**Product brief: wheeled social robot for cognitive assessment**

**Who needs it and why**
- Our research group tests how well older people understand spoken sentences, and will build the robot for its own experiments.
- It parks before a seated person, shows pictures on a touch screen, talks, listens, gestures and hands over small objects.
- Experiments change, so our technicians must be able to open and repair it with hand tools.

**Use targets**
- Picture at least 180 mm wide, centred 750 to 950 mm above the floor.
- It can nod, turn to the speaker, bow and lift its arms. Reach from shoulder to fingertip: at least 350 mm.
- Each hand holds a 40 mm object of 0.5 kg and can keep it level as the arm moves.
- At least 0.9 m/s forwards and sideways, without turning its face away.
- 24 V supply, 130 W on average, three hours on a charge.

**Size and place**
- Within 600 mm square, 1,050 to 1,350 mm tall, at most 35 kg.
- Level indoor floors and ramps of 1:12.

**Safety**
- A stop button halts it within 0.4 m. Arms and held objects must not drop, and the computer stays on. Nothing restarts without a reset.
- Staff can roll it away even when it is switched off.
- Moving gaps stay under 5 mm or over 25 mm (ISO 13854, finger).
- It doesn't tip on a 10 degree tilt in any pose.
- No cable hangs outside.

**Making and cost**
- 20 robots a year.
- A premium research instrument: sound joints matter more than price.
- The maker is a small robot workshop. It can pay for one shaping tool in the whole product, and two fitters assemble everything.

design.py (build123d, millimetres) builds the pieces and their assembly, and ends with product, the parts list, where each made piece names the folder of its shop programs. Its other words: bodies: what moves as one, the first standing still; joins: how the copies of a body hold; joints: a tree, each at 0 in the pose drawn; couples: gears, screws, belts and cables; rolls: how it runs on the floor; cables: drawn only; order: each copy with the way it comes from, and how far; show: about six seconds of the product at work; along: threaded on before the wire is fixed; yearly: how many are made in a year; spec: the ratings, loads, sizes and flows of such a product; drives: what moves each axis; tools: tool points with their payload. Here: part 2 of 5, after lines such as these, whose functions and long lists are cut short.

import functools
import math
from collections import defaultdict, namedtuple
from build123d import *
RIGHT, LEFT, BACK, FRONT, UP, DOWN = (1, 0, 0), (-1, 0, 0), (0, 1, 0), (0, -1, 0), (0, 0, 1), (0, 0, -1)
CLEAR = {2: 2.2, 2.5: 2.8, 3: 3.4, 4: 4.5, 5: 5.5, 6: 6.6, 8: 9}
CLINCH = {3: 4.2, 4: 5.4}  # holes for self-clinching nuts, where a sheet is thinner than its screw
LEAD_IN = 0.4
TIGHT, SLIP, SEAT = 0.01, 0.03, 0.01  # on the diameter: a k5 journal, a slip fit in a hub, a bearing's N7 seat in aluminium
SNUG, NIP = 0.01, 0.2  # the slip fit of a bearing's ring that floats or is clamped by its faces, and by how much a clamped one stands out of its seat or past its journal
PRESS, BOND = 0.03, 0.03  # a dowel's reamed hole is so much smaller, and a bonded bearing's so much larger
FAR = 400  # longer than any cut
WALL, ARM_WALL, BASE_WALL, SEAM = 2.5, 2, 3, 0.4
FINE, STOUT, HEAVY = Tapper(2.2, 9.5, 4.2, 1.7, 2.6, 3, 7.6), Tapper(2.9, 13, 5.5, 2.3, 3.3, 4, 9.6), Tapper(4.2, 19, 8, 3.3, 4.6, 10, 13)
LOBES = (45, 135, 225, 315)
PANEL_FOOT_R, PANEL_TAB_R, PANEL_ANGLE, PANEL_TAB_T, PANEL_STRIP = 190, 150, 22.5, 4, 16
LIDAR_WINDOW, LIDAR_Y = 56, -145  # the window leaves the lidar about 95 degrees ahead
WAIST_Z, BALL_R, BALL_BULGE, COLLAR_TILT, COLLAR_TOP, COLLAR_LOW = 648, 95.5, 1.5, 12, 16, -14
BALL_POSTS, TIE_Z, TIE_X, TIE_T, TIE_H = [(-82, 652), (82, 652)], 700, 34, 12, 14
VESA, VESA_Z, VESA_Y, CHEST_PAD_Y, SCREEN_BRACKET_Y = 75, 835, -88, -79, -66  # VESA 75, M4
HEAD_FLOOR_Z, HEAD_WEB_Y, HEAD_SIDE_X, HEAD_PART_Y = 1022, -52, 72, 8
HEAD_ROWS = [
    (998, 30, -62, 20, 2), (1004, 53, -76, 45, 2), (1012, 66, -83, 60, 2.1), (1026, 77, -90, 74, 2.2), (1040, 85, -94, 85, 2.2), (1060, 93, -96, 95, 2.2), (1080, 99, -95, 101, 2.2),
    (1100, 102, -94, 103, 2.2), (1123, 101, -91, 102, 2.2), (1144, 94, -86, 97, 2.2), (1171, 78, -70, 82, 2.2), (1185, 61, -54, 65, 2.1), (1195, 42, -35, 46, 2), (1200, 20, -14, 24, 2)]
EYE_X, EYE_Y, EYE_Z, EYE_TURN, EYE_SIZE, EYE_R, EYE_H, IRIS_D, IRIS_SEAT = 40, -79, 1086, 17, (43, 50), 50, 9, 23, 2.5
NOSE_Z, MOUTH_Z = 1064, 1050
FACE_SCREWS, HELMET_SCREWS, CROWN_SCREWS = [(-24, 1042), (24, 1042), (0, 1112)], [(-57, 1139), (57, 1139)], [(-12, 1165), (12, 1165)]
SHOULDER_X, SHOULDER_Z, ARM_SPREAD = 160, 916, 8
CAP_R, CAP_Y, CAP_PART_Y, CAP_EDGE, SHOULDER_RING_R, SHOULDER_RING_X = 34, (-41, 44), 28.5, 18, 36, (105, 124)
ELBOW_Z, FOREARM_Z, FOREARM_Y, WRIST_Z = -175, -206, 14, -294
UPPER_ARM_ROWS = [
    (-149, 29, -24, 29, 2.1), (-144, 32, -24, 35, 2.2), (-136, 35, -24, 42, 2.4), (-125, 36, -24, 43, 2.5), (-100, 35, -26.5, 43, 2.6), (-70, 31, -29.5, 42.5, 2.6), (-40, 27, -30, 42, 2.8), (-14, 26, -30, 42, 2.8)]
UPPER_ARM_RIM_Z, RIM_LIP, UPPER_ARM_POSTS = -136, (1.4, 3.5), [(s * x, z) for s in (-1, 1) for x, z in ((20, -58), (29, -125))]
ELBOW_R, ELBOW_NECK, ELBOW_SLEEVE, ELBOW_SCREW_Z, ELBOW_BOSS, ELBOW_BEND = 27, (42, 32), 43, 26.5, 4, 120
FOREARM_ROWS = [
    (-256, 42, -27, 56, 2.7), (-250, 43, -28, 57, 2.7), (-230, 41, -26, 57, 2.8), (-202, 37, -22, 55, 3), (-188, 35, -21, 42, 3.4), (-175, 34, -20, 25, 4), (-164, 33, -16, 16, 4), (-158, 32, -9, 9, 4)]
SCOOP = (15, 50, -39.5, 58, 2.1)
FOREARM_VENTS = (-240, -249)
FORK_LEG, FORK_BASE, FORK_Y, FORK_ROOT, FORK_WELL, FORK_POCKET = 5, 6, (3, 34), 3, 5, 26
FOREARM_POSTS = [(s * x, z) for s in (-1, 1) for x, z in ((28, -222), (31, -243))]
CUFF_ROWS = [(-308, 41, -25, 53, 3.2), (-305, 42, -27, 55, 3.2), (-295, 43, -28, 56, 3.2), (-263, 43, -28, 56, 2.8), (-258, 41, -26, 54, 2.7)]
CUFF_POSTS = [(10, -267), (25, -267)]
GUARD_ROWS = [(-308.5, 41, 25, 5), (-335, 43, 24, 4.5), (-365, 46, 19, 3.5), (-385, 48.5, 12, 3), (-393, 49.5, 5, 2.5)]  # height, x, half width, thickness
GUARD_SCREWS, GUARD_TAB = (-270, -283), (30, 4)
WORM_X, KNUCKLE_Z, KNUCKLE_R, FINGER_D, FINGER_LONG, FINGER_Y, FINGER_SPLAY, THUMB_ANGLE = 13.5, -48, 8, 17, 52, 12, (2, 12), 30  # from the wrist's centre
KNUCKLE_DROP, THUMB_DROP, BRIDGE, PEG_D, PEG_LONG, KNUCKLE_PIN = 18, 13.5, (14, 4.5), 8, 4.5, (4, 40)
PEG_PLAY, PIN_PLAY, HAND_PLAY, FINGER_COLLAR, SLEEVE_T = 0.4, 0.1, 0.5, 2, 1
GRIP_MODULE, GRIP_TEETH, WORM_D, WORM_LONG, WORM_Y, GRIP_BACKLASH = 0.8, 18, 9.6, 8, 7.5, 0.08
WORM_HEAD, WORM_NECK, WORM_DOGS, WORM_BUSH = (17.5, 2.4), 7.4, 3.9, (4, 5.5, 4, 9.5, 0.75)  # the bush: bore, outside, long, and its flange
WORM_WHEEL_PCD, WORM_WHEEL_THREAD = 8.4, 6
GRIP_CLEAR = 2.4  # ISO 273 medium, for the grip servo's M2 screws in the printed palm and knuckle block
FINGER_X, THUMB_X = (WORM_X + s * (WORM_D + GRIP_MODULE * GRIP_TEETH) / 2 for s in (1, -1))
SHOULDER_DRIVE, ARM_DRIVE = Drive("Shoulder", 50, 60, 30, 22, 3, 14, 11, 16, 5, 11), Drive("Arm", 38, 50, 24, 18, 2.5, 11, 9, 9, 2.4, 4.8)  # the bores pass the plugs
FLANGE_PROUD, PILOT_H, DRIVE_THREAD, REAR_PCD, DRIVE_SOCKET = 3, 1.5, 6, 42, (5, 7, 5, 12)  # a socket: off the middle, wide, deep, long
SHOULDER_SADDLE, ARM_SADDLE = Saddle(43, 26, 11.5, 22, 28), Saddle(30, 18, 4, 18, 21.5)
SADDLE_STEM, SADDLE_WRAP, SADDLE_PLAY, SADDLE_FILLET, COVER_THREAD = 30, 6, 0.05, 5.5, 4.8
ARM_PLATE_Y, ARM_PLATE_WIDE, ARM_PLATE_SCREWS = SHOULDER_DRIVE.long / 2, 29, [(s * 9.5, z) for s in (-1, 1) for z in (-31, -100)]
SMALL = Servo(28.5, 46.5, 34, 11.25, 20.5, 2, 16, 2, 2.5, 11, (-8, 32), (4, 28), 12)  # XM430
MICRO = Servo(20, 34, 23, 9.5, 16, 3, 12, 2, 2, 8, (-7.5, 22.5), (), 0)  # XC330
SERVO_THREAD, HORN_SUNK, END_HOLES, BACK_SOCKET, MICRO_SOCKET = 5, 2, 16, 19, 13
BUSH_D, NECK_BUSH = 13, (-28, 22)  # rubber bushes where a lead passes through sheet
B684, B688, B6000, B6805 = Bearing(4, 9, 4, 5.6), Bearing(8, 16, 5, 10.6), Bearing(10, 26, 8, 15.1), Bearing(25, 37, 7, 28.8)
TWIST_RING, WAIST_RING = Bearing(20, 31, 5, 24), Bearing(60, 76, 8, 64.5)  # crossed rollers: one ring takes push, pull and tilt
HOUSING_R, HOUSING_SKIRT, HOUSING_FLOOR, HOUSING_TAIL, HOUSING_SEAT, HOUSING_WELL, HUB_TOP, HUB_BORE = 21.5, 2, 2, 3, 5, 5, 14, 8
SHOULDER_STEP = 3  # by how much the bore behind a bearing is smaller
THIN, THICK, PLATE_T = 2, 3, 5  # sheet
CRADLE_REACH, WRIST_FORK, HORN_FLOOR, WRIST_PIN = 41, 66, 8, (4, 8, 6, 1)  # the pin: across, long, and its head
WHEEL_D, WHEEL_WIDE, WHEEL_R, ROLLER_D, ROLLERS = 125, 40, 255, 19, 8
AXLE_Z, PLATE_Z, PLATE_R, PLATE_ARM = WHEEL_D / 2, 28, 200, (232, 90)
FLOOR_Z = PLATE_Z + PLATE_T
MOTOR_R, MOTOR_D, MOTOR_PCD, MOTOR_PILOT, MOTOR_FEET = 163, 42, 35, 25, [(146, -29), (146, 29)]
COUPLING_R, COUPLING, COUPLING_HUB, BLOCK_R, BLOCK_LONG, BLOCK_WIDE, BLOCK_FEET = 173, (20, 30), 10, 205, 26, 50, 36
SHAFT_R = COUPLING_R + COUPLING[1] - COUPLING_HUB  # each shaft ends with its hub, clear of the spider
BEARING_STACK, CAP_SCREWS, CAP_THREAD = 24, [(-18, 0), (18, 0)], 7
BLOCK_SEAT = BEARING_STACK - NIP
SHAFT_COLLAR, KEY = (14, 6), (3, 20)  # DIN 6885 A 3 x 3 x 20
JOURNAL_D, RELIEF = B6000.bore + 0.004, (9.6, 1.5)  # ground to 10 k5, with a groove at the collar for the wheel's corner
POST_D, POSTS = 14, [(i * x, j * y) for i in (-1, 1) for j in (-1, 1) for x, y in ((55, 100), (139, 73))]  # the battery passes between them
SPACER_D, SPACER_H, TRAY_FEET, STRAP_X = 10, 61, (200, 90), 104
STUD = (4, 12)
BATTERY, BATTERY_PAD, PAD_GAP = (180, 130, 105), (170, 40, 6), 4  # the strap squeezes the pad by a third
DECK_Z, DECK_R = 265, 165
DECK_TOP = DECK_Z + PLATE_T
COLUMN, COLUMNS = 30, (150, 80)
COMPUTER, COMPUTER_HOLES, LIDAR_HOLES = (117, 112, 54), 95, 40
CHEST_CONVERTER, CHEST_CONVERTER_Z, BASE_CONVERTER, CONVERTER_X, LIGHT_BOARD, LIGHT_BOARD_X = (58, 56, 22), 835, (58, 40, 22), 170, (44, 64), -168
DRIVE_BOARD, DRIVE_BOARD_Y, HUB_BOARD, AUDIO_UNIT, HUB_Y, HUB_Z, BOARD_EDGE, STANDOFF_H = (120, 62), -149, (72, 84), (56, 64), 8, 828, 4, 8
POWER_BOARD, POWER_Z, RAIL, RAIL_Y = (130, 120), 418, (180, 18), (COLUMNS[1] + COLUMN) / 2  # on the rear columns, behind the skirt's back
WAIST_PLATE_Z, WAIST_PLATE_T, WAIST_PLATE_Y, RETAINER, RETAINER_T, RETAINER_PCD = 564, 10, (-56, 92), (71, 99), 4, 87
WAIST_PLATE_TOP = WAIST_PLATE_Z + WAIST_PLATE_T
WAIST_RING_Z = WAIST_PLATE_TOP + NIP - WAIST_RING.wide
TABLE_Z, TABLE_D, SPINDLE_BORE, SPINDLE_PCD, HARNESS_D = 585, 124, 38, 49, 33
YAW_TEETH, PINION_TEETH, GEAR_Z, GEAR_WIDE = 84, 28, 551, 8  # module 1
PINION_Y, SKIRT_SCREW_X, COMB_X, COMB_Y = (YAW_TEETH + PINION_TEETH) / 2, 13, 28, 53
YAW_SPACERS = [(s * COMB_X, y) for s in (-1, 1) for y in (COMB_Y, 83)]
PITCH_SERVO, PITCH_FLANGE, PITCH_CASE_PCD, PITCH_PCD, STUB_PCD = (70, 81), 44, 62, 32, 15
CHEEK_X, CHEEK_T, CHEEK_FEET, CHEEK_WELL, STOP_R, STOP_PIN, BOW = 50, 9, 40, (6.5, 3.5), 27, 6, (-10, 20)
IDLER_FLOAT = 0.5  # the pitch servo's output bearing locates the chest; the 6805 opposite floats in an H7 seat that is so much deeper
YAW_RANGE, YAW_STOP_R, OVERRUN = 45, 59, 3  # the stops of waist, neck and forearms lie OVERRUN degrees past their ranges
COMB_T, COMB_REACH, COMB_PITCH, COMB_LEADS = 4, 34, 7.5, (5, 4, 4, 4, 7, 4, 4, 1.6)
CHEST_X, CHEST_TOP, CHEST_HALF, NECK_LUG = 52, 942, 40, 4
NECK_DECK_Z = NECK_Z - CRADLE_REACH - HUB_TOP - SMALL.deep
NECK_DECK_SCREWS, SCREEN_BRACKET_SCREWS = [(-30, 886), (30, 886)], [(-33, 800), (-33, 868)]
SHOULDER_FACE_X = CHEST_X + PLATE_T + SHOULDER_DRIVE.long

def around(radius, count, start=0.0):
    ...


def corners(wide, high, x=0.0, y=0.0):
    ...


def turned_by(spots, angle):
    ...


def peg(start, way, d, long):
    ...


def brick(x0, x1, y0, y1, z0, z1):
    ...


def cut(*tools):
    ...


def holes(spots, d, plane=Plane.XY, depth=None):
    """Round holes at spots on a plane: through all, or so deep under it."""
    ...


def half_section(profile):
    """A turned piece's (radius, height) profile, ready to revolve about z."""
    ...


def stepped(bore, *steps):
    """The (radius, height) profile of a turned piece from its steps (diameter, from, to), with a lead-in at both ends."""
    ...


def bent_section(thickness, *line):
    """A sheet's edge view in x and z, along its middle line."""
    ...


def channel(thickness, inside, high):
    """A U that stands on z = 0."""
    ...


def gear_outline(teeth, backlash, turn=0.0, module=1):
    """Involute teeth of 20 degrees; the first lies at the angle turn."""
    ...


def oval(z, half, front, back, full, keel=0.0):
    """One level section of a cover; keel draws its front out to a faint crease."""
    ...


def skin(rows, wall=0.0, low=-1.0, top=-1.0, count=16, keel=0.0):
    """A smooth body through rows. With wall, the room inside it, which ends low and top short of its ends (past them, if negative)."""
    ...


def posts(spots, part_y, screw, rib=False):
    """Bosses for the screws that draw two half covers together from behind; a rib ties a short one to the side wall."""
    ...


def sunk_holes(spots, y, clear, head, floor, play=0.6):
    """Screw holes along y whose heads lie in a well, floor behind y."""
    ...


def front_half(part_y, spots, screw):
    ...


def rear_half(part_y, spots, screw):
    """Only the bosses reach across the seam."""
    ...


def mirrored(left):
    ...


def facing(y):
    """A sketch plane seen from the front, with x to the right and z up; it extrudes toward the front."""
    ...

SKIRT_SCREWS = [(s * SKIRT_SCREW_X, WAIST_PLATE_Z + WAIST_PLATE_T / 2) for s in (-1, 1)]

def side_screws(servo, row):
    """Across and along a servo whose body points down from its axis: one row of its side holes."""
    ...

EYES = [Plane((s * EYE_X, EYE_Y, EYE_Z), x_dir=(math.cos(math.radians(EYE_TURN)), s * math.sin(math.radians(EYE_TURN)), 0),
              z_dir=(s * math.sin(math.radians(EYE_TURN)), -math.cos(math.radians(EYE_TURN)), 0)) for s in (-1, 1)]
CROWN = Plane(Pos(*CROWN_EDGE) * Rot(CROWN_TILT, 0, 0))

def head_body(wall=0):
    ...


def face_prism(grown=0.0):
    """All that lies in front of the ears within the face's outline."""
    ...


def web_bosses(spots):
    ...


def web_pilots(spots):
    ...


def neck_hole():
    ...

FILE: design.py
def make_crown():
    lug_z = CROWN_SCREWS[0][1]
    with BuildPart() as crown:
        add(head_body())
        cut(head_body(WALL))
        split(bisect_by=CROWN.offset(SEAM))
    with BuildPart() as lug:
        add(brick(-18, 18, HEAD_WEB_Y - 10, HEAD_WEB_Y, lug_z - 4, 1200))
        add(skin(HEAD_ROWS, WALL / 2, low=2, top=2, count=26), mode=Mode.INTERSECT)
    with BuildPart() as whole:
        add([crown.part, lug.part])
        cut(*web_pilots(CROWN_SCREWS))
    return whole.part


def eye_prism(plane, grown, start, long):
    with BuildPart() as prism:
        with BuildSketch(plane.offset(start)):
            Ellipse(EYE_SIZE[0] / 2 + grown, EYE_SIZE[1] / 2 + grown)
        extrude(amount=long)
    return prism.part


def make_face_plate():
    nose_rows = [(NOSE_Z - 7, 3, -94, -90, 2), (NOSE_Z - 4, 7, -99, -88, 2), (NOSE_Z, 8, -102, -88, 2), (NOSE_Z + 8, 6, -99, -88, 2), (NOSE_Z + 22, 3, -94, -90, 2)]
    with BuildPart() as room:
        add(head_body(WALL))
        cut(*web_bosses(FACE_SCREWS), *(eye_prism(eye, 2, -2, 30) for eye in EYES))
    with BuildPart() as face:
        add(head_body())
        add(face_prism(), mode=Mode.INTERSECT)
        add(skin(nose_rows, count=8))
        cut(room.part)
        cut(neck_hole(), *(eye_prism(eye, 0.2, 0, 30) for eye in EYES), *web_pilots(FACE_SCREWS))
        with BuildSketch(facing(-85)):
            with Locations((0, MOUTH_Z)):
                SlotOverall(10, 3)
        extrude(amount=20, mode=Mode.SUBTRACT)
    return face.part


def make_eyeball():
    with BuildPart() as eye:
        with Locations((0, 0, EYE_H - EYE_R)):
            Sphere(EYE_R, rotation=(0, 90, 0))
        add(eye_prism(Plane.XY, 0, 0, 20), mode=Mode.INTERSECT)
        holes([(0, 0)], IRIS_D + 0.2, Plane.XY.offset(EYE_H), EYE_H - IRIS_SEAT)
    return eye.part


def make_eyelid():
    with BuildPart() as lid:
        with Locations((0, 0, EYE_H - EYE_R)):
            Sphere(EYE_R + 1.5, rotation=(0, 90, 0))
            Sphere(EYE_R, rotation=(0, 90, 0), mode=Mode.SUBTRACT)
        with BuildSketch():
            Ellipse(EYE_SIZE[0] / 2, EYE_SIZE[1] / 2)
            with Locations((0, -6)):
                Circle(22, mode=Mode.SUBTRACT)
            split(bisect_by=Plane.XZ.offset(-6), keep=Keep.BOTTOM)
        extrude(amount=20, mode=Mode.INTERSECT)
    return lid.part


IRIS_RIM, IRIS_TOP = 5.2, 7.2


def make_iris():
    with BuildPart() as iris:
        with BuildSketch(Plane.XZ):
            with BuildLine():
                Polyline((0, IRIS_TOP), (0, 0), (IRIS_D / 2, 0), (IRIS_D / 2, IRIS_RIM))
                TangentArc((0, IRIS_TOP), (IRIS_D / 2, IRIS_RIM), tangent=(1, 0))
            make_face()
        revolve(axis=Axis.Z)
    return iris.part


# ======================================================================== arm covers, drawn for the left arm
def case_rows(drive):
    """Along a joint module, from its flange's face: the two rings of threads round its case."""
    return [(s * drive.rows - drive.long) / 2 for s in (1, -1)]


RING_SEAT, RING_SCREW_Z = SHOULDER_DRIVE.d / 2 + WALL, case_rows(SHOULDER_DRIVE)[0]


def make_shoulder_ring():
    """About the shoulder pitch axis, from the module's flange; its sleeve is screwed to the module's case."""
    start, end = (x - SHOULDER_FACE_X for x in SHOULDER_RING_X)
    bore, low, inside, opening = SHOULDER_DRIVE.d / 2 + 0.1, RING_SCREW_Z - 6, SHOULDER_RING_R - ARM_WALL, 21
    with BuildPart() as ring:
        with BuildSketch(Plane.XZ) as section:
            Polygon((bore, low), (bore + ARM_WALL, low), (bore + ARM_WALL, end - 2.5), (inside - 3, end - 4.5), (inside, end - 9), (inside, start), (SHOULDER_RING_R, start), (SHOULDER_RING_R, end),
                    (opening, end), (opening, end - ARM_WALL), (bore, end - 4), align=None)
            fillet(section.vertices().group_by(Axis.Y)[-1].sort_by(Axis.X)[-1], 9)
        revolve(axis=Axis.Z)
        add([peg((0, s * SHOULDER_DRIVE.d / 2, RING_SCREW_Z), (0, s, 0), 8, WALL) for s in (-1, 1)])
        holes([(0, RING_SCREW_Z)], CLEAR[3], facing(0))
    return ring.part


END_Y = SMALL.long - SMALL.head  # the end face of a small servo, from its axis


def end_screws(back_z):
    """The upper pair of end holes of a small servo that hangs from back_z."""
    return [(s * END_HOLES / 2, back_z - (SMALL.deep - SMALL.side_gap) / 2) for s in (-1, 1)]


CAP_ROWS = [z + SHOULDER_DRIVE.long / 2 for z in case_rows(SHOULDER_DRIVE)]
CUFF_SCREWS = [(-WRIST_FORK / 2 + SMALL.deep / 2 + x, WRIST_Z - z) for x, z in side_screws(SMALL, 1)]


def shoulder_ball(wall=0):
    front, back = CAP_Y
    with BuildPart() as ball:
        with Locations((0, (front + back) / 2, 0)):
            Cylinder(CAP_R - wall, back - front - 2 * wall, rotation=(90, 0, 90))
        fillet(ball.edges().filter_by(GeomType.CIRCLE), CAP_EDGE - wall)
    return ball.part


def make_shoulder_cap():
    """It slides over the roll module from the front, and the upper arm swings round it. Turned over, it fits the right arm."""
    seat, slot, front = SHOULDER_DRIVE.d / 2, SADDLE_STEM / 2 + 0.5, SHOULDER_SADDLE.wide / 2 + 0.5
    with BuildPart() as room:
        add(shoulder_ball(ARM_WALL))
        cut(*(peg((seat, y, 0), RIGHT, 9, FAR) for y in CAP_ROWS))
    with BuildPart() as cap:
        add(shoulder_ball())
        with BuildSketch(Plane.YZ.offset(SHOULDER_RING_X[1] + 0.5 - SHOULDER_X)):  # the collar round the saddle's stem
            RectangleRounded(2 * front + 6, 2 * slot + 5, 5)
        extrude(amount=12)
        split(bisect_by=facing(CAP_PART_Y))
        cut(room.part, brick(-FAR, 0, -front, FAR, -slot, slot))
        cut(*(Rot(0, 0, -90) * tool for tool in sunk_holes([(y, 0) for y in CAP_ROWS], seat, CLEAR[3], 5.7, PLATE_T)))
    return cap.part


@functools.cache
def upper_arm_shell():
    """With the back of the shoulder's ball, which covers the roll module's flange."""
    with BuildPart() as room:
        add([skin(UPPER_ARM_ROWS, ARM_WALL), shoulder_ball(ARM_WALL)])
        cut(*posts(UPPER_ARM_POSTS, 0, FINE), *(peg((x, ARM_PLATE_Y + PLATE_T, z), BACK, 8, FAR) for x, z in ARM_PLATE_SCREWS))
    with BuildPart() as shell:
        add([skin(UPPER_ARM_ROWS), shoulder_ball()])
        cut(room.part)
        cut(peg((0, CAP_PART_Y + 1, 0), FRONT, 2 * (CAP_R + 1), FAR))
    return shell.part


def make_upper_arm_front_left():
    with BuildPart() as cover:
        add(upper_arm_shell())
        split(bisect_by=Plane.XY.offset(UPPER_ARM_RIM_Z))
        front_half(0, UPPER_ARM_POSTS, FINE)
    return cover.part


def make_upper_arm_rear_left():
    with BuildPart() as cover:
        add(upper_arm_shell())
        split(bisect_by=Plane.XY.offset(UPPER_ARM_RIM_Z))
        rear_half(0, UPPER_ARM_POSTS, FINE)
        cut(*sunk_holes(ARM_PLATE_SCREWS, ARM_PLATE_Y + PLATE_T, CLEAR[2.5], 4.7, THIN))
    return cover.part


def upper_arm_rim(y0, y1, lip_from):
    """Its lip stands inside the cover, clear of the cover's widest place."""
    (thick, high), gap = RIM_LIP, 0.2
    with BuildPart() as lip:
        add(skin(UPPER_ARM_ROWS, ARM_WALL + gap))
        add(brick(-FAR, FAR, lip_from, y1, UPPER_ARM_RIM_Z - 1, UPPER_ARM_RIM_Z + high), mode=Mode.INTERSECT)
    with BuildPart() as rim:
        add(skin(UPPER_ARM_ROWS))
        add(brick(-FAR, FAR, y0, y1, -FAR, UPPER_ARM_RIM_Z), mode=Mode.INTERSECT)
        add(lip.part)
        cut(skin(UPPER_ARM_ROWS, ARM_WALL + gap + thick))
        cut(peg((0, 0, ELBOW_Z), UP, ELBOW_NECK[0] + 2, ELBOW_NECK[1] + 1))
    return rim.part


def make_arm_rim_front():
    return upper_arm_rim(-FAR, 0, -FAR)


def make_arm_rim_rear():
    return upper_arm_rim(SEAM, FAR, 20)


ELBOW_X = ARM_DRIVE.long / 2  # the elbow's flange looks to +x on both arms, so they share their pieces


def elbow_cover(side):
    """Half of the elbow's ball and neck, about the elbow axis; a sleeve covers the module's ends."""
    (neck, top), seat, rear, face = ELBOW_NECK, SADDLE_STEM / 2, -ELBOW_X - 0.5, ELBOW_X - 0.5
    with BuildPart() as room:
        Sphere(ELBOW_R - ARM_WALL, rotation=(0, 0, -90 * side))
        add([peg((0, 0, 0), UP, neck - 2 * ARM_WALL, top + 1), peg((rear, 0, 0), RIGHT, ELBOW_SLEEVE - 2 * ARM_WALL, FAR)])
        split(bisect_by=Plane.YZ.offset(face - ARM_WALL), keep=Keep.BOTTOM)
        cut(peg((0, side * seat, ELBOW_SCREW_Z), (0, side, 0), 7, FAR))
    with BuildPart() as cover:
        Sphere(ELBOW_R, rotation=(0, 0, -90 * side))
        add([peg((0, 0, 0), UP, neck, top), peg((rear - ARM_WALL, 0, 0), RIGHT, ELBOW_SLEEVE, FAR)])
        add(brick(-FAR, face, *sorted((side * SEAM / 2, side * FAR)), -FAR, FAR), mode=Mode.INTERSECT)
        cut(room.part, peg((0, 0, 0), RIGHT, ARM_DRIVE.flange + 2, FAR))
        cut(*(Rot(0, 0, 90 - 90 * side) * tool for tool in sunk_holes([(0, ELBOW_SCREW_Z)], seat, CLEAR[2.5], 4.5, ELBOW_BOSS)))
        if side > 0:
            cut(brick(-2.5, 2.5, -1, 40, -40, -6))  # the bus lead's way to the forearm
    return cover.part


def make_elbow_front():
    return elbow_cover(-1)


def make_elbow_rear():
    return elbow_cover(1)


def forearm_scoop(wall=0):
    """It ends in a wall before the forearm's servo."""
    start, half, front, back, full = SCOOP
    bent = Pos(0, 0, ELBOW_Z) * Rot(ELBOW_BEND, 0, 0)
    with BuildPart() as scoop:
        extrude(bent * Face(oval(start - wall, half + wall, front - wall, back + wall, full)), 100, Plane(bent).z_dir)
        split(bisect_by=facing(FORK_Y[0] - 0.5 - ARM_WALL + wall))
    return scoop.part


CHEEKS_X = (-ELBOW_X - THICK - 0.3, ELBOW_X + FORK_LEG + 0.3)


@functools.cache
def forearm_shell():
    with BuildPart() as socket:  # the fork in which the elbow's ball and neck turn
        with Locations((0, 0, ELBOW_Z)):
            Sphere(ELBOW_R + 2, rotation=(0, 90, 0))
        add([Pos(0, 0, ELBOW_Z) * Rot(angle, 0, 0) * peg((0, 0, 0), UP, ELBOW_NECK[0] + 4, 40) for angle in (0, ELBOW_BEND)])
        with BuildSketch(Plane.YZ):
            with Locations((0, ELBOW_Z)):
                Polygon((0, 0), *(around(45, 1, 90 + k * ELBOW_BEND / 2)[0] for k in range(3)), align=None)
                Circle(ELBOW_SLEEVE / 2 + 1)
        extrude(amount=2 * ELBOW_R, both=True)
        add(brick(*CHEEKS_X, -FAR, FAR, -FAR, FAR), mode=Mode.INTERSECT)
    with BuildPart() as room:
        add(skin(FOREARM_ROWS, ARM_WALL, top=2))
        cut(forearm_scoop(ARM_WALL))
        cut(*(peg((x, 0, z), BACK, FINE.boss, FAR) for x, z in FOREARM_POSTS), *(brick(*sorted((x, math.copysign(FAR, x))), 2, 26, z - 1.25, z + 1.25) for x, z in FOREARM_POSTS),
            *(peg((x, FOREARM_Y + END_Y, z), BACK, 8, FAR) for x, z in end_screws(FOREARM_Z)))
    with BuildPart() as shell:
        add(skin(FOREARM_ROWS))
        cut(forearm_scoop())
        cut(room.part)
        cut(socket.part)
    return shell.part


def make_forearm_front():
    with BuildPart() as cover:
        add(forearm_shell())
        front_half(FOREARM_Y, FOREARM_POSTS, FINE)
        cut(brick(CHEEKS_X[0] - 0.2, CHEEKS_X[1] + 0.2, 0, FAR, ELBOW_Z, FAR))  # it slides on past the ball and the fork
        holes([(0, z) for z in FOREARM_VENTS], 2.5, facing(-40), 20)
    return cover.part


def make_forearm_rear():
    with BuildPart() as cover:
        add(forearm_shell())
        rear_half(FOREARM_Y, FOREARM_POSTS, FINE)
        cut(*sunk_holes(end_screws(FOREARM_Z), FOREARM_Y + END_Y, CLEAR[2.5], 4.7, THIN))
    return cover.part


@functools.cache
def cuff_shell():
    with BuildPart() as room:
        add(skin(CUFF_ROWS, ARM_WALL, low=2, count=12))
        cut(*posts(CUFF_POSTS, FOREARM_Y, FINE), *(peg((x, FOREARM_Y + SMALL.wide / 2, z), BACK, 8, FAR) for x, z in CUFF_SCREWS))
    with BuildPart() as shell:
        add(skin(CUFF_ROWS, count=12))
        cut(room.part)
        with BuildSketch(Plane.YZ.offset(1)):  # the opening in which the palm swings
            with Locations((FOREARM_Y, WRIST_Z)):
                Polygon((-28, 0), (28, 0), (48, -20), (-48, -20), align=None)
        extrude(amount=WRIST_FORK / 2 + THIN + GUARD_TAB[1] - 0.5, mode=Mode.SUBTRACT)
    return shell.part


def make_cuff_front_left():
    with BuildPart() as cover:
        add(cuff_shell())
        front_half(FOREARM_Y, CUFF_POSTS, FINE)
    return cover.part


def make_cuff_rear_left():
    with BuildPart() as cover:
        add(cuff_shell())
        rear_half(FOREARM_Y, CUFF_POSTS, FINE)
        cut(*sunk_holes(CUFF_SCREWS, FOREARM_Y + SMALL.wide / 2, CLEAR[2.5], 4.7, THIN))
    return cover.part


def make_hand_guard():
    """The tongue over the back of the hand, facing +y; its tab lies on the wrist fork and clamps the head of the wrist's pin."""
    leg, root, (wide, tab) = WRIST_FORK / 2 + THIN, GUARD_ROWS[0][0], GUARD_TAB
    with BuildPart() as guard:
        for z, y, half, thick in GUARD_ROWS:
            with BuildSketch(Plane.XY.offset(z)):
                with BuildLine():
                    sag = half * half / 250
                    ThreePointArc((-half, y - sag + thick / 4), (0, y + thick / 2), (half, y - sag + thick / 4))
                    ThreePointArc((-half, y - sag - thick / 4), (0, y - thick / 2), (half, y - sag - thick / 4))
                    for s in (-1, 1):
                        Line((s * half, y - sag + thick / 4), (s * half, y - sag - thick / 4))
                make_face()
        loft()
        with BuildSketch(Plane.YZ):
            top = GUARD_SCREWS[0] + 6
            Polygon((leg, top), (leg, root - 1), (leg + 2, root - 5), (leg + 6, root - 9), (leg + 6, root - 0.3), (leg + tab, root - 0.3), (leg + tab, top), align=None)
        extrude(amount=wide / 2, both=True)
        cut(*sunk_holes([(0, z) for z in GUARD_SCREWS], leg, CLEAR[2], 3.8, THIN), peg((0, leg, WRIST_Z), BACK, WRIST_PIN[2] + 0.5, WRIST_PIN[3]))
    return guard.part


# ======================================================================== hand, about the wrist's centre
PALM_X = (-WRIST_FORK / 2 + SMALL.deep + SMALL.horn_h, WRIST_FORK / 2 - 0.5)
GRIP_TOP, PALM_HALF, PALM_WALL = -11, MICRO.long / 2 + 1.7, 3  # the grip servo stands in the palm, horn down
GRIP_FACE = GRIP_TOP - MICRO.deep
GRIP_SCREWS = [(WORM_X + s * MICRO.face_x, WORM_Y - y) for y in MICRO.face_y for s in (-1, 1)]
KNUCKLE_BLOCK_Y, WORM_WHEEL_Y = (-12.5, 16), (4.5, 16.5)
WORM_WHEEL_SCREWS = around(WORM_WHEEL_PCD / 2, 3, 90)
WORM_LEAD, WORM_TOP = math.pi * GRIP_MODULE, GRIP_FACE - MICRO.horn_h - 0.1 - KNUCKLE_Z
WORM_SEAT = -WORM_LONG / 2 - WORM_BUSH[4]


def make_palm_left():
    inner, outer = PALM_X
    roof = GRIP_TOP + PALM_WALL
    with BuildPart() as palm:
        with BuildSketch(Plane.YZ.offset(inner)):
            Circle(13)
        extrude(amount=outer - inner)
        with BuildSketch(facing(PALM_HALF)):
            Polygon((THUMB_X, roof), (THUMB_X, GRIP_FACE + SEAM), (FINGER_X, GRIP_FACE + SEAM), (outer, GRIP_FACE + 5), (outer, roof), align=None)
        extrude(amount=2 * PALM_HALF)
        holes([(0, 0)], SMALL.horn + 4, Plane.YZ.offset(inner), inner)
        with BuildSketch(Plane.XY.offset(GRIP_TOP)):
            with Locations((WORM_X, 0)):
                RectangleRounded(MICRO.wide + PEG_PLAY, MICRO.long + PEG_PLAY, 1.5)
        extrude(amount=-FAR, mode=Mode.SUBTRACT)
        holes(GRIP_SCREWS, GRIP_CLEAR, Plane.XY.offset(roof), PALM_WALL)
        horn = around(SMALL.pcd / 2, 4, 45)
        holes(horn, 4.3, Plane.YZ.offset(outer), outer - inner - HORN_FLOOR)
        holes(horn, CLEAR[2], Plane.YZ)
        holes([(0, 0)], B684.outside + BOND, Plane.YZ.offset(outer), B684.wide)
        holes([(0, 0)], B684.outside - 2, Plane.YZ.offset(outer), B684.wide + 2.5)
        with BuildSketch(Plane.YZ.offset(WORM_X + MICRO.wide / 2)):  # the way of the bus lead and its plug to the grip servo
            Polygon((-12, -28), (5, -28), (17, -16), (17, roof + 1), (9, roof + 1), (9, -11), (3, -17), (-12, -17), align=None)
        extrude(amount=7, mode=Mode.SUBTRACT)
    return palm.part

def make_knuckle_block():
    """Midway between the pins. It is screwed to the grip servo's face, and carries both pins and the worm's bush, which takes the thrust of a grip."""
    (front, back), half, room, boss = KNUCKLE_BLOCK_Y, FINGER_X - WORM_X, KNUCKLE_R + HAND_PLAY, 6
    face, pins, screws = Plane.XY.offset(GRIP_FACE), [(-half, KNUCKLE_Z), (half, KNUCKLE_Z)], [(x - WORM_X, y) for x, y in GRIP_SCREWS]
    with BuildPart() as block:
        with BuildSketch(facing(front)):
            with Locations((0, KNUCKLE_Z)):
                SlotCenterToCenter(2 * half, 2 * boss)
                Rectangle(2 * boss, 2 * room)
        extrude(amount=front - back)
        add([brick(-half, half, front, PALM_HALF, KNUCKLE_Z, GRIP_FACE), brick(-half, half, -PALM_HALF, 0, KNUCKLE_Z + room, GRIP_FACE)])
        cut(*(peg((x, WORM_WHEEL_Y[0] - HAND_PLAY, z), BACK, 2 * room, FAR) for x, z in pins))
        holes([(0, WORM_Y)], WORM_HEAD[0] + 2 * HAND_PLAY, face, GRIP_FACE - KNUCKLE_Z - WORM_LONG / 2 - 1)
        holes([(0, WORM_Y)], WORM_D + 2 * (GRIP_MODULE + HAND_PLAY), face, GRIP_FACE - KNUCKLE_Z - WORM_SEAT)
        holes([(0, WORM_Y)], WORM_BUSH[1] - PRESS)
        holes(screws[:2], CLEAR[2])  # the close pair beside the worm places its bush
        holes(screws[2:], GRIP_CLEAR)
        holes(screws, 4.3, face.offset(-PALM_WALL), FAR)
        holes(pins, KNUCKLE_PIN[0] + PIN_PLAY, facing(0))
    return block.part


WORM_PROFILE = stepped(0, (WORM_BUSH[0] - SLIP, -WORM_LONG / 2 - WORM_BUSH[2], -WORM_LONG / 2), (WORM_D + 2 * GRIP_MODULE, -WORM_LONG / 2, WORM_LONG / 2),
                       (WORM_NECK, WORM_LONG / 2, WORM_TOP - WORM_HEAD[1]), (WORM_HEAD[0], WORM_TOP - WORM_HEAD[1], WORM_TOP))
WORM_ROOT, WORM_TIP_FLAT, WORM_START = WORM_D / 2 - 1.25 * GRIP_MODULE, 0.6, -2.25 * WORM_LEAD


def make_grip_worm():
    """One start, right-handed, about the wheels' height. The heads of four screws in the servo's horn stand in its holes and turn it."""
    start, deep = WORM_START, 2.25 * GRIP_MODULE + 0.2
    mouth = WORM_TIP_FLAT / 2 + deep * math.tan(math.radians(20))
    with BuildPart() as groove:
        section = half_section([(WORM_ROOT, start - WORM_TIP_FLAT / 2), (WORM_ROOT + deep, start - mouth), (WORM_ROOT + deep, start + mouth), (WORM_ROOT, start + WORM_TIP_FLAT / 2)])
        sweep(section, Edge.make_helix(WORM_LEAD, WORM_LEAD, WORM_ROOT, (0, 0, start)), is_frenet=True)
    with BuildPart() as worm:
        revolve(half_section(WORM_PROFILE), Axis.Z)
        for turn in range(5):
            cut(Pos(0, 0, turn * WORM_LEAD) * groove.part)
        holes(horn_screws(MICRO), WORM_DOGS, Plane.XY.offset(WORM_TOP), WORM_HEAD[1] + 1)
    return worm.part


WORM_WHEEL_WIDE, WORM_ANGLE = WORM_WHEEL_Y[1] - WORM_WHEEL_Y[0], math.degrees(math.atan(GRIP_MODULE / WORM_D))


def make_worm_wheel():
    """Its teeth lean by the worm's lead angle; its face on z = 0 is screwed to a fork, and it turns on the fork's pin."""
    twist = math.degrees(2 / (WORM_D * GRIP_TEETH))  # to a millimetre of its width
    with BuildPart() as wheel:
        teeth = gear_outline(GRIP_TEETH, GRIP_BACKLASH, 90 / GRIP_TEETH - twist * (WORM_WHEEL_Y[1] - WORM_Y), GRIP_MODULE)
        add(Solid.extrude_linear_with_rotation(teeth, (0, 0, 0), (0, 0, WORM_WHEEL_WIDE), twist * WORM_WHEEL_WIDE))
        holes([(0, 0)], KNUCKLE_PIN[0] + SLIP)
        cut(*(peg((x, y, 0), UP, 2, WORM_WHEEL_THREAD) for x, y in WORM_WHEEL_SCREWS))
    return wheel.part


FINGERS = [Pos(0, s * FINGER_Y, 0) * Rot(0, splay, 0) * Pos(0, 0, -KNUCKLE_DROP) for s, splay in zip((-1, 1), FINGER_SPLAY)]
THUMB_TIP = Rot(0, THUMB_ANGLE, 0) * Pos(0, 0, -THUMB_DROP)


def finger_fork(drop, angles, seats):
    """Two cheeks about a pin, and a bridge with the fingers' seats."""
    (wide, thick), end = BRIDGE, KNUCKLE_PIN[1] / 2
    with BuildPart() as fork:
        for s, inside, angle in zip((-1, 1), (KNUCKLE_BLOCK_Y[0] - HAND_PLAY, WORM_WHEEL_Y[1]), angles):
            with BuildSketch(facing(s * end)):
                Circle(KNUCKLE_R)
                with Locations(Rot(0, 0, -angle)):
                    Rectangle(wide, drop, align=(Align.CENTER, Align.MAX))
            extrude(amount=s * end - inside)
            add(Rot(0, angle, 0) * brick(-wide / 2, wide / 2, *sorted((-2 * s, s * end)), -drop, thick - drop))
        holes([(0, 0)], KNUCKLE_PIN[0] + PIN_PLAY, facing(0))
        cut(*(peg((x, 0, z), BACK, CLEAR[2], end) for x, z in WORM_WHEEL_SCREWS))
        cut(*(seat * peg((0, 0, 0), UP, PEG_D + PEG_PLAY, PEG_LONG) for seat in seats))
    return fork.part


def make_knuckle_left():
    return finger_fork(KNUCKLE_DROP, FINGER_SPLAY, FINGERS)


def make_thumb_left():
    return finger_fork(THUMB_DROP, (THUMB_ANGLE, THUMB_ANGLE), [THUMB_TIP])


def make_finger():
    """The core under the rubber sleeve, with its collar and peg."""
    core, tip = FINGER_D / 2 - SLEEVE_T - BOND, SLEEVE_T - FINGER_LONG
    with BuildPart() as finger:
        with BuildSketch(Plane.XZ) as section:
            Polygon((0, PEG_LONG - 0.3), (PEG_D / 2 - LEAD_IN, PEG_LONG - 0.3), (PEG_D / 2, PEG_LONG - 0.7), (PEG_D / 2, 0), (FINGER_D / 2, 0), (FINGER_D / 2, -FINGER_COLLAR),
                    (core, -FINGER_COLLAR), (core, tip), (0, tip), align=None)
            fillet(section.vertices().group_by(Axis.Y)[0].sort_by(Axis.X)[-1], core - 0.5)
            fillet(section.vertices().group_by(Axis.X)[-1].sort_by(Axis.Y)[-1], 1)
        revolve(axis=Axis.Z)
    return finger.part


def make_upper_arm_front_right():
    return mirrored(make_upper_arm_front_left())


def make_upper_arm_rear_right():
    return mirrored(make_upper_arm_rear_left())


def make_cuff_front_right():
    return mirrored(make_cuff_front_left())


def make_cuff_rear_right():
    return mirrored(make_cuff_rear_left())


def make_palm_right():
    return mirrored(make_palm_left())


def make_knuckle_right():
    return mirrored(make_knuckle_left())


def make_thumb_right():
    return mirrored(make_thumb_left())


# ======================================================================== chassis: all of it
def board_holes(size):
    return corners(size[0] - 2 * BOARD_EDGE, size[1] - 2 * BOARD_EDGE)


def ear_holes(size):
    return [(s * (size[0] / 2 + 6), 0) for s in (-1, 1)]


BOARD_FEET = [(x, y + DRIVE_BOARD_Y) for x, y in board_holes(DRIVE_BOARD)] + [(x + LIGHT_BOARD_X, y) for x, y in board_holes(LIGHT_BOARD)]
HUB_HOLES = board_holes(AUDIO_UNIT)  # the chest plates are alike
POWER_HOLES = board_holes(POWER_BOARD) + corners(40, POWER_BOARD[1] - 2 * BOARD_EDGE)
CONVERTER_FEET = [(CONVERTER_X, x) for x, _ in ear_holes(BASE_CONVERTER)]
BLOCK_SCREWS = [(BLOCK_R + NIP + BLOCK_LONG / 2, s * BLOCK_FEET / 2) for s in (-1, 1)]
PANEL_FEET, PANEL_TABS = around(PANEL_FOOT_R, 8, PANEL_ANGLE), around(PANEL_TAB_R, 8, PANEL_ANGLE)
LIDAR_FEET = [(s * LIDAR_HOLES / 2, LIDAR_Y) for s in (-1, 1)]
STRAP_FEET = corners(2 * STRAP_X, 20)


def make_base_plate():
    with BuildPart() as plate:
        with BuildSketch() as outline:
            Circle(PLATE_R)
            for angle in LOBES[:2]:
                Rectangle(2 * PLATE_ARM[0], PLATE_ARM[1], rotation=angle)
            fillet(outline.vertices(), 6)
            with PolarLocations(85, 4, 45):  # air for the motors
                SlotOverall(70, 30, mode=Mode.SUBTRACT)
        extrude(amount=PLATE_T)
        holes([spot for a in LOBES for spot in turned_by(MOTOR_FEET, a)] + corners(*TRAY_FEET), CLEAR[4])
        holes([spot for a in LOBES for spot in turned_by(BLOCK_SCREWS, a)] + POSTS, CLEAR[5])
        holes(PANEL_FEET, HEAVY.clear)
        holes(BOARD_FEET, 3)
        holes(CONVERTER_FEET, 4)
    return plate.part


def make_motor_bracket():
    """The origin lies under the outer face of the upright."""
    axle, wide = AXLE_Z - FLOOR_Z, 76
    with BuildPart() as bracket:
        extrude(bent_section(THICK, (-32, THICK / 2), (-THICK / 2, THICK / 2), (-THICK / 2, axle + 23)), wide / 2, both=True)
        with BuildSketch(Plane.YZ) as outline:
            Polygon((-wide / 2, 0), (wide / 2, 0), (wide / 2, 16), (19, axle + 22), (-19, axle + 22), (-wide / 2, 16), align=None)
            fillet(outline.vertices().group_by(Axis.Y)[-1], 6)
        extrude(amount=-40, mode=Mode.INTERSECT)
        holes([(0, axle)], MOTOR_PILOT + 0.2, Plane.YZ, THICK)
        holes([(y, axle + z) for y, z in around(MOTOR_PCD / 2, 4, 45)], CLEAR[4], Plane.YZ, THICK)
        holes([(x - MOTOR_R - THICK, y) for x, y in MOTOR_FEET], CLINCH[4])
    return bracket.part


def seat_chamfers(part, d):
    """The mouths of a bearing seat of that diameter, in the part's top and bottom faces."""
    box = part.bounding_box()
    return [e for e in part.edges().filter_by(GeomType.CIRCLE) if abs(e.radius - d / 2) <= SEAT and min(abs(e.center().Z - box.min.Z), abs(e.center().Z - box.max.Z)) < 1e-3]


def make_wheel_block():
    """About the axle. The shaft slides into its H7 bore with both bearings on it; a cap before z = 0 clamps their outer rings against the shoulder."""
    foot = FLOOR_Z - AXLE_Z
    with BuildPart() as block:
        with BuildSketch() as outline:
            Polygon((-BLOCK_WIDE / 2, foot), (BLOCK_WIDE / 2, foot), (BLOCK_WIDE / 2, 20), (-BLOCK_WIDE / 2, 20), align=None)
            fillet(outline.vertices().group_by(Axis.Y)[-1], 18)
        extrude(amount=BLOCK_LONG)
        holes([(0, 0)], B6000.outside - SHOULDER_STEP)
        cut(peg((0, 0, 0), UP, B6000.outside + SNUG, BLOCK_SEAT), *(peg((x, y, 0), UP, 3, CAP_THREAD) for x, y in CAP_SCREWS))
        chamfer(seat_chamfers(block.part, B6000.outside), LEAD_IN)
        cut(*(peg((x, foot, BLOCK_LONG / 2), BACK, 5, 15) for _, x in BLOCK_SCREWS))
    return block.part


def make_bearing_cap():
    with BuildPart() as cap:
        with BuildSketch():
            RectangleRounded(46, 32, 10)
            Circle((B6000.outside - SHOULDER_STEP) / 2, mode=Mode.SUBTRACT)
        extrude(amount=THIN)
        holes(CAP_SCREWS, CLEAR[3])
    return cap.part


# The spacer lies between the outer rings and the sleeve between the inner ones; both are faced to one length
BEARING_GAP = BEARING_STACK - 2 * B6000.wide
BEARING_SPACER_PROFILE = stepped(B6000.outside - 4, (B6000.outside - 0.1, 0, BEARING_GAP))
BEARING_SLEEVE_PROFILE = stepped(B6000.bore + 0.1, (SHAFT_COLLAR[0], 0, BEARING_GAP))
SHAFT_SEAT = BLOCK_R + BEARING_STACK - SHAFT_R
SHAFT_LONG = WHEEL_R + WHEEL_WIDE / 2 - 0.5 - SHAFT_R
SHAFT_STEPS = (JOURNAL_D, 0, SHAFT_SEAT), (SHAFT_COLLAR[0], SHAFT_SEAT, SHAFT_SEAT + SHAFT_COLLAR[1]), (B6000.bore - SLIP, SHAFT_SEAT + SHAFT_COLLAR[1], SHAFT_LONG)
KEY_AT, KEY_FLOOR, FLAT_AT, FLAT_WIDE, FLAT_Y = 56, 3.2, COUPLING_HUB / 2, 6, 4.5
SHAFT_THREAD, SHAFT_CENTRE = (4, 13), 3


def make_bearing_spacer():
    with BuildPart() as spacer:
        revolve(half_section(BEARING_SPACER_PROFILE), Axis.Z)
    return spacer.part


def make_bearing_sleeve():
    with BuildPart() as sleeve:
        revolve(half_section(BEARING_SLEEVE_PROFILE), Axis.Z)
    return sleeve.part


def make_wheel_shaft():
    with BuildPart() as shaft:
        revolve(half_section(stepped(0, *SHAFT_STEPS)), Axis.Z)
        with BuildSketch(Plane.XY.offset(SHAFT_SEAT)):
            Circle(SHAFT_COLLAR[0] / 2)
            Circle(RELIEF[0] / 2, mode=Mode.SUBTRACT)
        extrude(amount=-RELIEF[1], mode=Mode.SUBTRACT)
        with BuildSketch(facing(KEY_FLOOR)):
            with Locations((0, KEY_AT)):
                SlotOverall(KEY[1], KEY[0], rotation=90)
        extrude(amount=-5, mode=Mode.SUBTRACT)
        cut(brick(-6, 6, FLAT_Y, 6, FLAT_AT - FLAT_WIDE / 2, FLAT_AT + FLAT_WIDE / 2))  # for the coupling's set screw
        holes([(0, 0)], SHAFT_THREAD[0], Plane.XY.offset(SHAFT_LONG), SHAFT_THREAD[1])
    return shaft.part


POST_PROFILE, SPACER_PROFILE = stepped(0, (POST_D, 0, DECK_Z - FLOOR_Z)), stepped(0, (SPACER_D, 0, SPACER_H))
POST_THREAD, SPACER_THREAD = (5, 16), (4, 15)  # size, depth


def pillar(profile, thread, deep):
    with BuildPart() as part:
        revolve(half_section(profile), Axis.Z)
        cut(peg((0, 0, 0), UP, thread, deep), peg((0, 0, profile[-1][1]), DOWN, thread, deep))
    return part.part


def make_deck_post():
    return pillar(POST_PROFILE, *POST_THREAD)


def make_spacer():
    return pillar(SPACER_PROFILE, *SPACER_THREAD)


def make_battery_tray():
    """Its length lies along y. Flush studs hold it, so that the pack slides along its floor."""
    with BuildPart() as tray:
        extrude(channel(THICK, BATTERY[1] + 8, 22), STRAP_X + 8, both=True)
        holes(corners(*TRAY_FEET[::-1]), STUD[0])
        holes([(y, x) for x, y in STRAP_FEET], CLINCH[4])
        holes([(0, y) for y in (-50, 0, 50)], 36)
    return tray.part


def make_battery_strap():
    x, top, foot = BATTERY[0] / 2 + THIN + THIN / 2, BATTERY[2] + PAD_GAP + THIN / 2, THIN / 2
    with BuildPart() as strap:
        extrude(bent_section(THIN, (-STRAP_X - 8, foot), (-x, foot), (-x, top), (x, top), (x, foot), (STRAP_X + 8, foot)), 20, both=True)
        holes(STRAP_FEET, CLEAR[4])
    return strap.part


def make_deck():
    with BuildPart() as deck:
        with BuildSketch():
            Circle(DECK_R)
            with Locations((0, 104)):  # the harness
                RectangleRounded(84, 56, 14, mode=Mode.SUBTRACT)
            with Locations((0, -88)):
                RectangleRounded(70, 30, 14, mode=Mode.SUBTRACT)
        extrude(amount=PLATE_T)
        holes(POSTS, CLEAR[5])
        holes(corners(*COLUMNS), CLEAR[8])
        holes(corners(COMPUTER_HOLES, COMPUTER_HOLES) + LIDAR_FEET, CLEAR[3])
        holes(PANEL_TABS, 4)
    return deck.part


COLUMN_LONG, COLUMN_BORE, COLUMN_THREAD = WAIST_PLATE_Z - DECK_TOP, 6.8, 23  # the core of this profile takes M8
T_SLOT = [(15, -4), (12.8, -4), (12.8, -8.2), (10.2, -8.2), (6, -4), (6, 4), (10.2, 8.2), (12.8, 8.2), (12.8, 4), (15, 4)]  # slot 8 of a 30 x 30 profile
COLUMN_OUTLINE = [spot for a in (0, 90, 180, 270) for spot in turned_by([*T_SLOT, (COLUMN / 2, COLUMN / 2 - 1), (COLUMN / 2 - 1, COLUMN / 2)], a)]


def make_column():
    with BuildPart() as column:
        with BuildSketch():
            Polygon(*COLUMN_OUTLINE, align=None)
            Circle(COLUMN_BORE / 2, mode=Mode.SUBTRACT)
        extrude(amount=COLUMN_LONG)
        cut(peg((0, 0, 0), UP, 8, COLUMN_THREAD), peg((0, 0, COLUMN_LONG), DOWN, 8, COLUMN_THREAD))
    return column.part


RAIL_SCREWS = [(s * COLUMNS[0] / 2, 0) for s in (-1, 1)]


def make_board_rail():
    with BuildPart() as rail:
        with BuildSketch():
            RectangleRounded(*RAIL, 3)
        extrude(amount=PLATE_T)
        holes(RAIL_SCREWS, CLEAR[5])
        holes([(x, 0) for x, y in POWER_HOLES if y > 0], 3)
    return rail.part


# ======================================================================== waist and chest frame
RETAINER_SCREWS, SPINDLE_SCREWS = around(RETAINER_PCD / 2, 8, 22.5), around(SPINDLE_PCD / 2, 6)
CHEEK_SCREWS = corners(2 * CHEEK_X - CHEEK_T, CHEEK_FEET)
TABLE_TOP = TABLE_Z + PLATE_T
WAIST_SEATS = [(0, WAIST_RING.wide - NIP, WAIST_RING.outside + SNUG, RETAINER[0]), (PINION_Y, B688.wide, B688.outside - SEAT, B688.outside - 2)]
COMB_SCREWS = [(-COMB_X, 0), (COMB_X, 0)]
COMB_SLOTS = [(COMB_PITCH * (k - (len(COMB_LEADS) - 1) / 2), d) for k, d in enumerate(COMB_LEADS)]


def face_screws(servo):
    return [(s * servo.face_x, y) for y in servo.face_y for s in (-1, 1)]


def horn_screws(servo, start=45):
    return around(servo.pcd / 2, 4, start)


def make_waist_plate():
    """The seats of the turntable's ring and of the pinion's bearing are bored in one set-up, which fixes the gears' centres."""
    front, back = WAIST_PLATE_Y
    x, top = (COLUMNS[0] + COLUMN) / 2, Plane.XY.offset(WAIST_PLATE_T)
    with BuildPart() as plate:
        with BuildSketch() as outline:
            right = [(10, -YAW_STOP_R - 11), (22, front), (x, front), (x, -front), (40, back)]
            Polygon(*right, *((-x, y) for x, y in right[::-1]), align=None)
            fillet(outline.vertices(), 10)
        extrude(amount=WAIST_PLATE_T)
        for y, deep, seat, behind in WAIST_SEATS:
            holes([(0, y)], behind)
            holes([(0, y)], seat, top, deep)
            chamfer(seat_chamfers(plate.part, seat), LEAD_IN)
        holes(corners(*COLUMNS), CLEAR[8])
        holes(YAW_SPACERS, CLEAR[4])
        holes(RETAINER_SCREWS, 3)
        holes([(0, -YAW_STOP_R)], STOP_PIN - PRESS)
        cut(*(peg((x, back, WAIST_PLATE_T / 2), FRONT, 4, 13) for x, _ in SKIRT_SCREWS))
    return plate.part


def make_bearing_retainer():
    """It bears on the turntable's outer ring, not on the plate, and reaches over the pinion's."""
    with BuildPart() as ring:
        with BuildSketch():
            Circle(RETAINER[1] / 2)
            Circle(RETAINER[0] / 2, mode=Mode.SUBTRACT)
        extrude(amount=RETAINER_T)
        holes(RETAINER_SCREWS, CLEAR[3])
    return ring.part


SPINDLE_PROFILE = stepped(SPINDLE_BORE, (WAIST_RING.bore - SNUG, NIP, WAIST_RING.wide), (WAIST_RING.inner - 1, WAIST_RING.wide, TABLE_Z - WAIST_RING_Z))
GEAR_HUB, WHEEL_BUSH = WAIST_RING_Z - GEAR_Z, 17
YAW_WHEEL_PROFILE = stepped(HARNESS_D, (YAW_TEETH + 2, 0, GEAR_WIDE), (WAIST_RING.inner - 1, GEAR_WIDE, GEAR_HUB), (SPINDLE_BORE - 2 * SLIP, GEAR_HUB, GEAR_HUB + 2))
YAW_SERVO_Z = GEAR_Z - HUB_TOP
PINION_TOP = WAIST_PLATE_TOP - GEAR_Z
PINION_PROFILE = stepped(0, (HUB_BORE - SLIP, -3, 0), (PINION_TEETH + 2, 0, GEAR_WIDE), (B688.bore + 2, GEAR_WIDE, PINION_TOP - B688.wide - 0.5), (B688.bore - SNUG, PINION_TOP - B688.wide - 0.5, PINION_TOP))
BACKLASH, PINION_WELL = 0.06, (4.3, 2)


def make_yaw_spindle():
    with BuildPart() as spindle:
        revolve(half_section(SPINDLE_PROFILE), Axis.Z)
        holes(SPINDLE_SCREWS, CLEAR[4])
    return spindle.part


def make_yaw_wheel():
    with BuildPart() as wheel:
        revolve(half_section(YAW_WHEEL_PROFILE), Axis.Z)
        extrude(gear_outline(YAW_TEETH, BACKLASH), 20, UP, mode=Mode.INTERSECT)
        holes(SPINDLE_SCREWS, CLEAR[4])
    return wheel.part


def make_yaw_pinion():
    """It runs between a twist hub, which takes its spigot, and a bearing in the waist plate; the servo only turns it."""
    with BuildPart() as pinion:
        revolve(half_section(PINION_PROFILE), Axis.Z)
        extrude(gear_outline(PINION_TEETH, BACKLASH, turn=180 / PINION_TEETH), 30, UP, both=True, mode=Mode.INTERSECT)
        holes(horn_screws(SMALL), PINION_WELL[0], Plane.XY.offset(GEAR_WIDE), PINION_WELL[1])
        holes(horn_screws(SMALL), CLEAR[2])
    return pinion.part


def make_yaw_servo_plate():
    """About the pinion's axis."""
    with BuildPart() as plate:
        with BuildSketch():
            with Locations((0, 12)):
                RectangleRounded(2 * COMB_X + 16, 52, 6)
        extrude(amount=THICK)
        holes(face_screws(SMALL), CLEAR[2.5])
        holes([(x, y - PINION_Y) for x, y in YAW_SPACERS], CLEAR[4])
    return plate.part


def make_turntable():
    """The stop pin stands in the notch of its rim, so that a hand can't wring the harness when the power is off."""
    half = YAW_RANGE + OVERRUN + math.degrees(math.asin(STOP_PIN / 2 / YAW_STOP_R))
    with BuildSketch() as notch:
        Polygon((0, 0), *(around(FAR, 1, -90 + s * half)[0] for s in (-1, 1)), align=None)
        Circle(YAW_STOP_R - STOP_PIN / 2 - 1, mode=Mode.SUBTRACT)
    with BuildPart() as table:
        with BuildSketch():
            Circle(TABLE_D / 2)
            Circle(SPINDLE_BORE / 2, mode=Mode.SUBTRACT)
            add(notch.sketch, mode=Mode.SUBTRACT)
        extrude(amount=PLATE_T)
        holes(SPINDLE_SCREWS, 4)
        holes(CHEEK_SCREWS, CLEAR[4])
    return table.part


def cheek():
    """About the waist pitch axis; it stands on the turntable."""
    foot, radius = TABLE_TOP - WAIST_Z, PITCH_SERVO[0] / 2 + 3
    with BuildPart() as part:
        with BuildSketch():
            Circle(radius)
            Polygon((-radius, 0), (-29, foot), (29, foot), (radius, 0), align=None)
        extrude(amount=CHEEK_T)
        cut(*(peg((s * CHEEK_FEET / 2, foot, CHEEK_T / 2), BACK, 4, 14) for s in (-1, 1)))
    return part.part


def make_drive_cheek():
    with BuildPart() as part:
        add(cheek())
        holes([(0, 0)], PITCH_FLANGE + 2)
        holes(around(PITCH_CASE_PCD / 2, 6), CHEEK_WELL[0], Plane.XY.offset(CHEEK_T), CHEEK_WELL[1])
        holes(around(PITCH_CASE_PCD / 2, 6), CLEAR[3])
    return part.part


def make_idler_cheek():
    with BuildPart() as part:
        add(cheek())
        holes([(0, 0)], B6805.outside - SHOULDER_STEP)
        holes([(0, 0)], B6805.outside + SNUG, Plane.XY.offset(CHEEK_T), B6805.wide + IDLER_FLOAT)
        chamfer(seat_chamfers(part.part, B6805.outside + SNUG), LEAD_IN)
        holes([(0, -STOP_R)], STOP_PIN - PRESS)
    return part.part


STUB_PROFILE = stepped(0, (B6805.bore + TIGHT, 0, B6805.wide), (B6805.bore + 3, B6805.wide, B6805.wide + CHEST_X - CHEEK_X))
STUB_SCREWS = around(STUB_PCD / 2, 3, 90)


def make_stub_axle():
    with BuildPart() as stub:
        revolve(half_section(STUB_PROFILE), Axis.Z)
        holes(STUB_SCREWS, 4)
    return stub.part


REAR_SCREWS = around(REAR_PCD / 2, 4, 45)
CONVERTER_EARS = [(0, CHEST_CONVERTER_Z + z) for z, _ in ear_holes(CHEST_CONVERTER)]


def make_chest_plate():
    """About the waist pitch axis, with +x toward the back. The arc slot stops the bow."""
    top, shoulder = CHEST_TOP - WAIST_Z, SHOULDER_Z - WAIST_Z
    up = lambda spots: [(y, z - WAIST_Z) for y, z in spots]
    with BuildPart() as plate:
        with BuildSketch() as outline:
            Polygon((-32, 14), (32, 14), (20, 50), (20, 84), (CHEST_HALF, 136), (CHEST_HALF, top - 36), (22, top), (-22, top), (-CHEST_HALF, top - 36), (-CHEST_HALF, 136), (-20, 84), (-20, 50), align=None)
            fillet(outline.vertices().filter_by(lambda v: v.Y > 20), 8)
            Circle(35)
            with BuildLine(mode=Mode.PRIVATE) as travel:
                CenterArc((0, 0), STOP_R, -90 - BOW[1] - OVERRUN, BOW[1] - BOW[0] + 2 * OVERRUN)
            SlotArc(travel.line.edge(), STOP_PIN + 0.5, mode=Mode.SUBTRACT)
            with Locations((0, 118), (4, HUB_Z - WAIST_Z)):  # the harness
                SlotOverall(40, 24, rotation=90, mode=Mode.SUBTRACT)
        extrude(amount=PLATE_T)
        holes(around(PITCH_PCD / 2, 6) + STUB_SCREWS + up([(0, TIE_Z)] + NECK_DECK_SCREWS), CLEAR[4])
        holes([(x, shoulder + y) for x, y in REAR_SCREWS], CLEAR[3])
        holes([(0, shoulder)], 18)  # the leads' way into the hollow shaft
        holes(up(SCREEN_BRACKET_SCREWS + CONVERTER_EARS), 4)
        holes(up([(HUB_Y + y, HUB_Z + z) for y, z in HUB_HOLES]), 3)
        cut(peg((0, top, PLATE_T / 2), FRONT, 2.5, 8))
    return plate.part


def make_waist_tie():
    with BuildPart() as tie:
        Box(2 * CHEST_X, TIE_T, TIE_H)
        cut(*(peg((s * CHEST_X, 0, 0), (-s, 0, 0), 4, 13) for s in (-1, 1)))
        holes([(-TIE_X, 0), (TIE_X, 0)], HEAVY.clear, facing(0))
        holes(COMB_SCREWS, 4)
    return tie.part


def make_harness_comb():
    """One below the waist and one above it take the pull of the leads, which are pushed into its slots."""
    with BuildPart() as comb:
        with BuildSketch():
            with Locations((0, -TIE_T / 2)):
                RectangleRounded(2 * COMB_X + 14, COMB_REACH + TIE_T, 4, align=(Align.CENTER, Align.MIN))
            with Locations((0, -TIE_T / 2)):
                RectangleRounded(36, 44, 6, mode=Mode.SUBTRACT)
            for x, d in COMB_SLOTS:
                with Locations((x, COMB_REACH)):
                    Circle(d / 2, mode=Mode.SUBTRACT)
                    Rectangle(0.8 * d, TIE_T, align=(Align.CENTER, Align.MIN), mode=Mode.SUBTRACT)
        extrude(amount=COMB_T)
        holes(COMB_SCREWS, CLEAR[4])
    return comb.part


def make_neck_deck():
    """Drawn upside down: the pan servo stands on its back."""
    with BuildPart() as deck:
        extrude(channel(THICK, 2 * (CHEST_X - THICK), 20), CHEST_HALF - 2, both=True)
        holes(face_screws(SMALL), CLEAR[2.5])
        holes([NECK_BUSH], BUSH_D)
        holes([(y, NECK_DECK_Z - z) for y, z in NECK_DECK_SCREWS], CLINCH[4], Plane.YZ)
    return deck.part


def make_screen_bracket():
    """VESA 75 on its web; y is up."""
    with BuildPart() as bracket:
        extrude(channel(THICK, 2 * (CHEST_X + PLATE_T), 40), 44, both=True)
        holes(corners(VESA, VESA), CLEAR[4])
        holes([(0, 0)], 44)
        holes([(z - VESA_Z, y - SCREEN_BRACKET_Y) for y, z in SCREEN_BRACKET_SCREWS], CLEAR[4], Plane.YZ)
    return bracket.part


# ======================================================================== joints of the arms and the neck
def flange_screws(drive):
    return around(drive.pcd / 2, 4, 45)


def saddle_blank(size):
    """The outside of a saddle, about the module's axis, with its foot toward -y."""
    with BuildPart() as blank:
        with BuildSketch() as outline:
            Circle(size.flat + 0.5)
            Rectangle(SADDLE_STEM, size.reach, align=(Align.CENTER, Align.MAX))
            fillet(outline.vertices().filter_by(lambda v: -size.reach + 1 < v.Y < -1), SADDLE_FILLET)
            with Locations((0, SADDLE_WRAP)):
                Rectangle(2 * size.flat, FAR, align=(Align.CENTER, Align.MAX), mode=Mode.INTERSECT)
        extrude(amount=size.wide / 2, both=True)
    return blank.part


def saddle(drive, size):
    """A module slides into its bore and is screwed through its flats. Its foot stands on a flange's pilot; the channel over it takes the screws' heads and the leads."""
    with BuildPart() as part:
        add(saddle_blank(size))
        holes([(0, 0)], drive.d + SADDLE_PLAY)
        chamfer(ShapeList(e for e in part.edges().filter_by(GeomType.CIRCLE).group_by(Axis.Z)[-1] if abs(e.radius - drive.d / 2) < SADDLE_PLAY), LEAD_IN)
        cut(brick(-size.channel / 2, size.channel / 2, size.floor - size.reach, 0, -FAR, FAR))
        holes([(0, 0)], drive.pilot, facing(0))
        holes(flange_screws(drive), CLEAR[drive.screw], facing(0))
        holes([(0, s * drive.rows / 2) for s in (-1, 1)], CLEAR[drive.screw], Plane.YZ)
    return part.part


def make_shoulder_saddle():
    return saddle(SHOULDER_DRIVE, SHOULDER_SADDLE)


def make_arm_saddle():
    """One holds the twist module to the upper arm plate, the next the elbow's module to the twist's flange."""
    with BuildPart() as part:
        add(saddle(ARM_DRIVE, ARM_SADDLE))
        cut(*(peg((s * SADDLE_STEM / 2, -ELBOW_SCREW_Z, 0), (-s, 0, 0), 2.5, COVER_THREAD) for s in (-1, 1)))
    return part.part
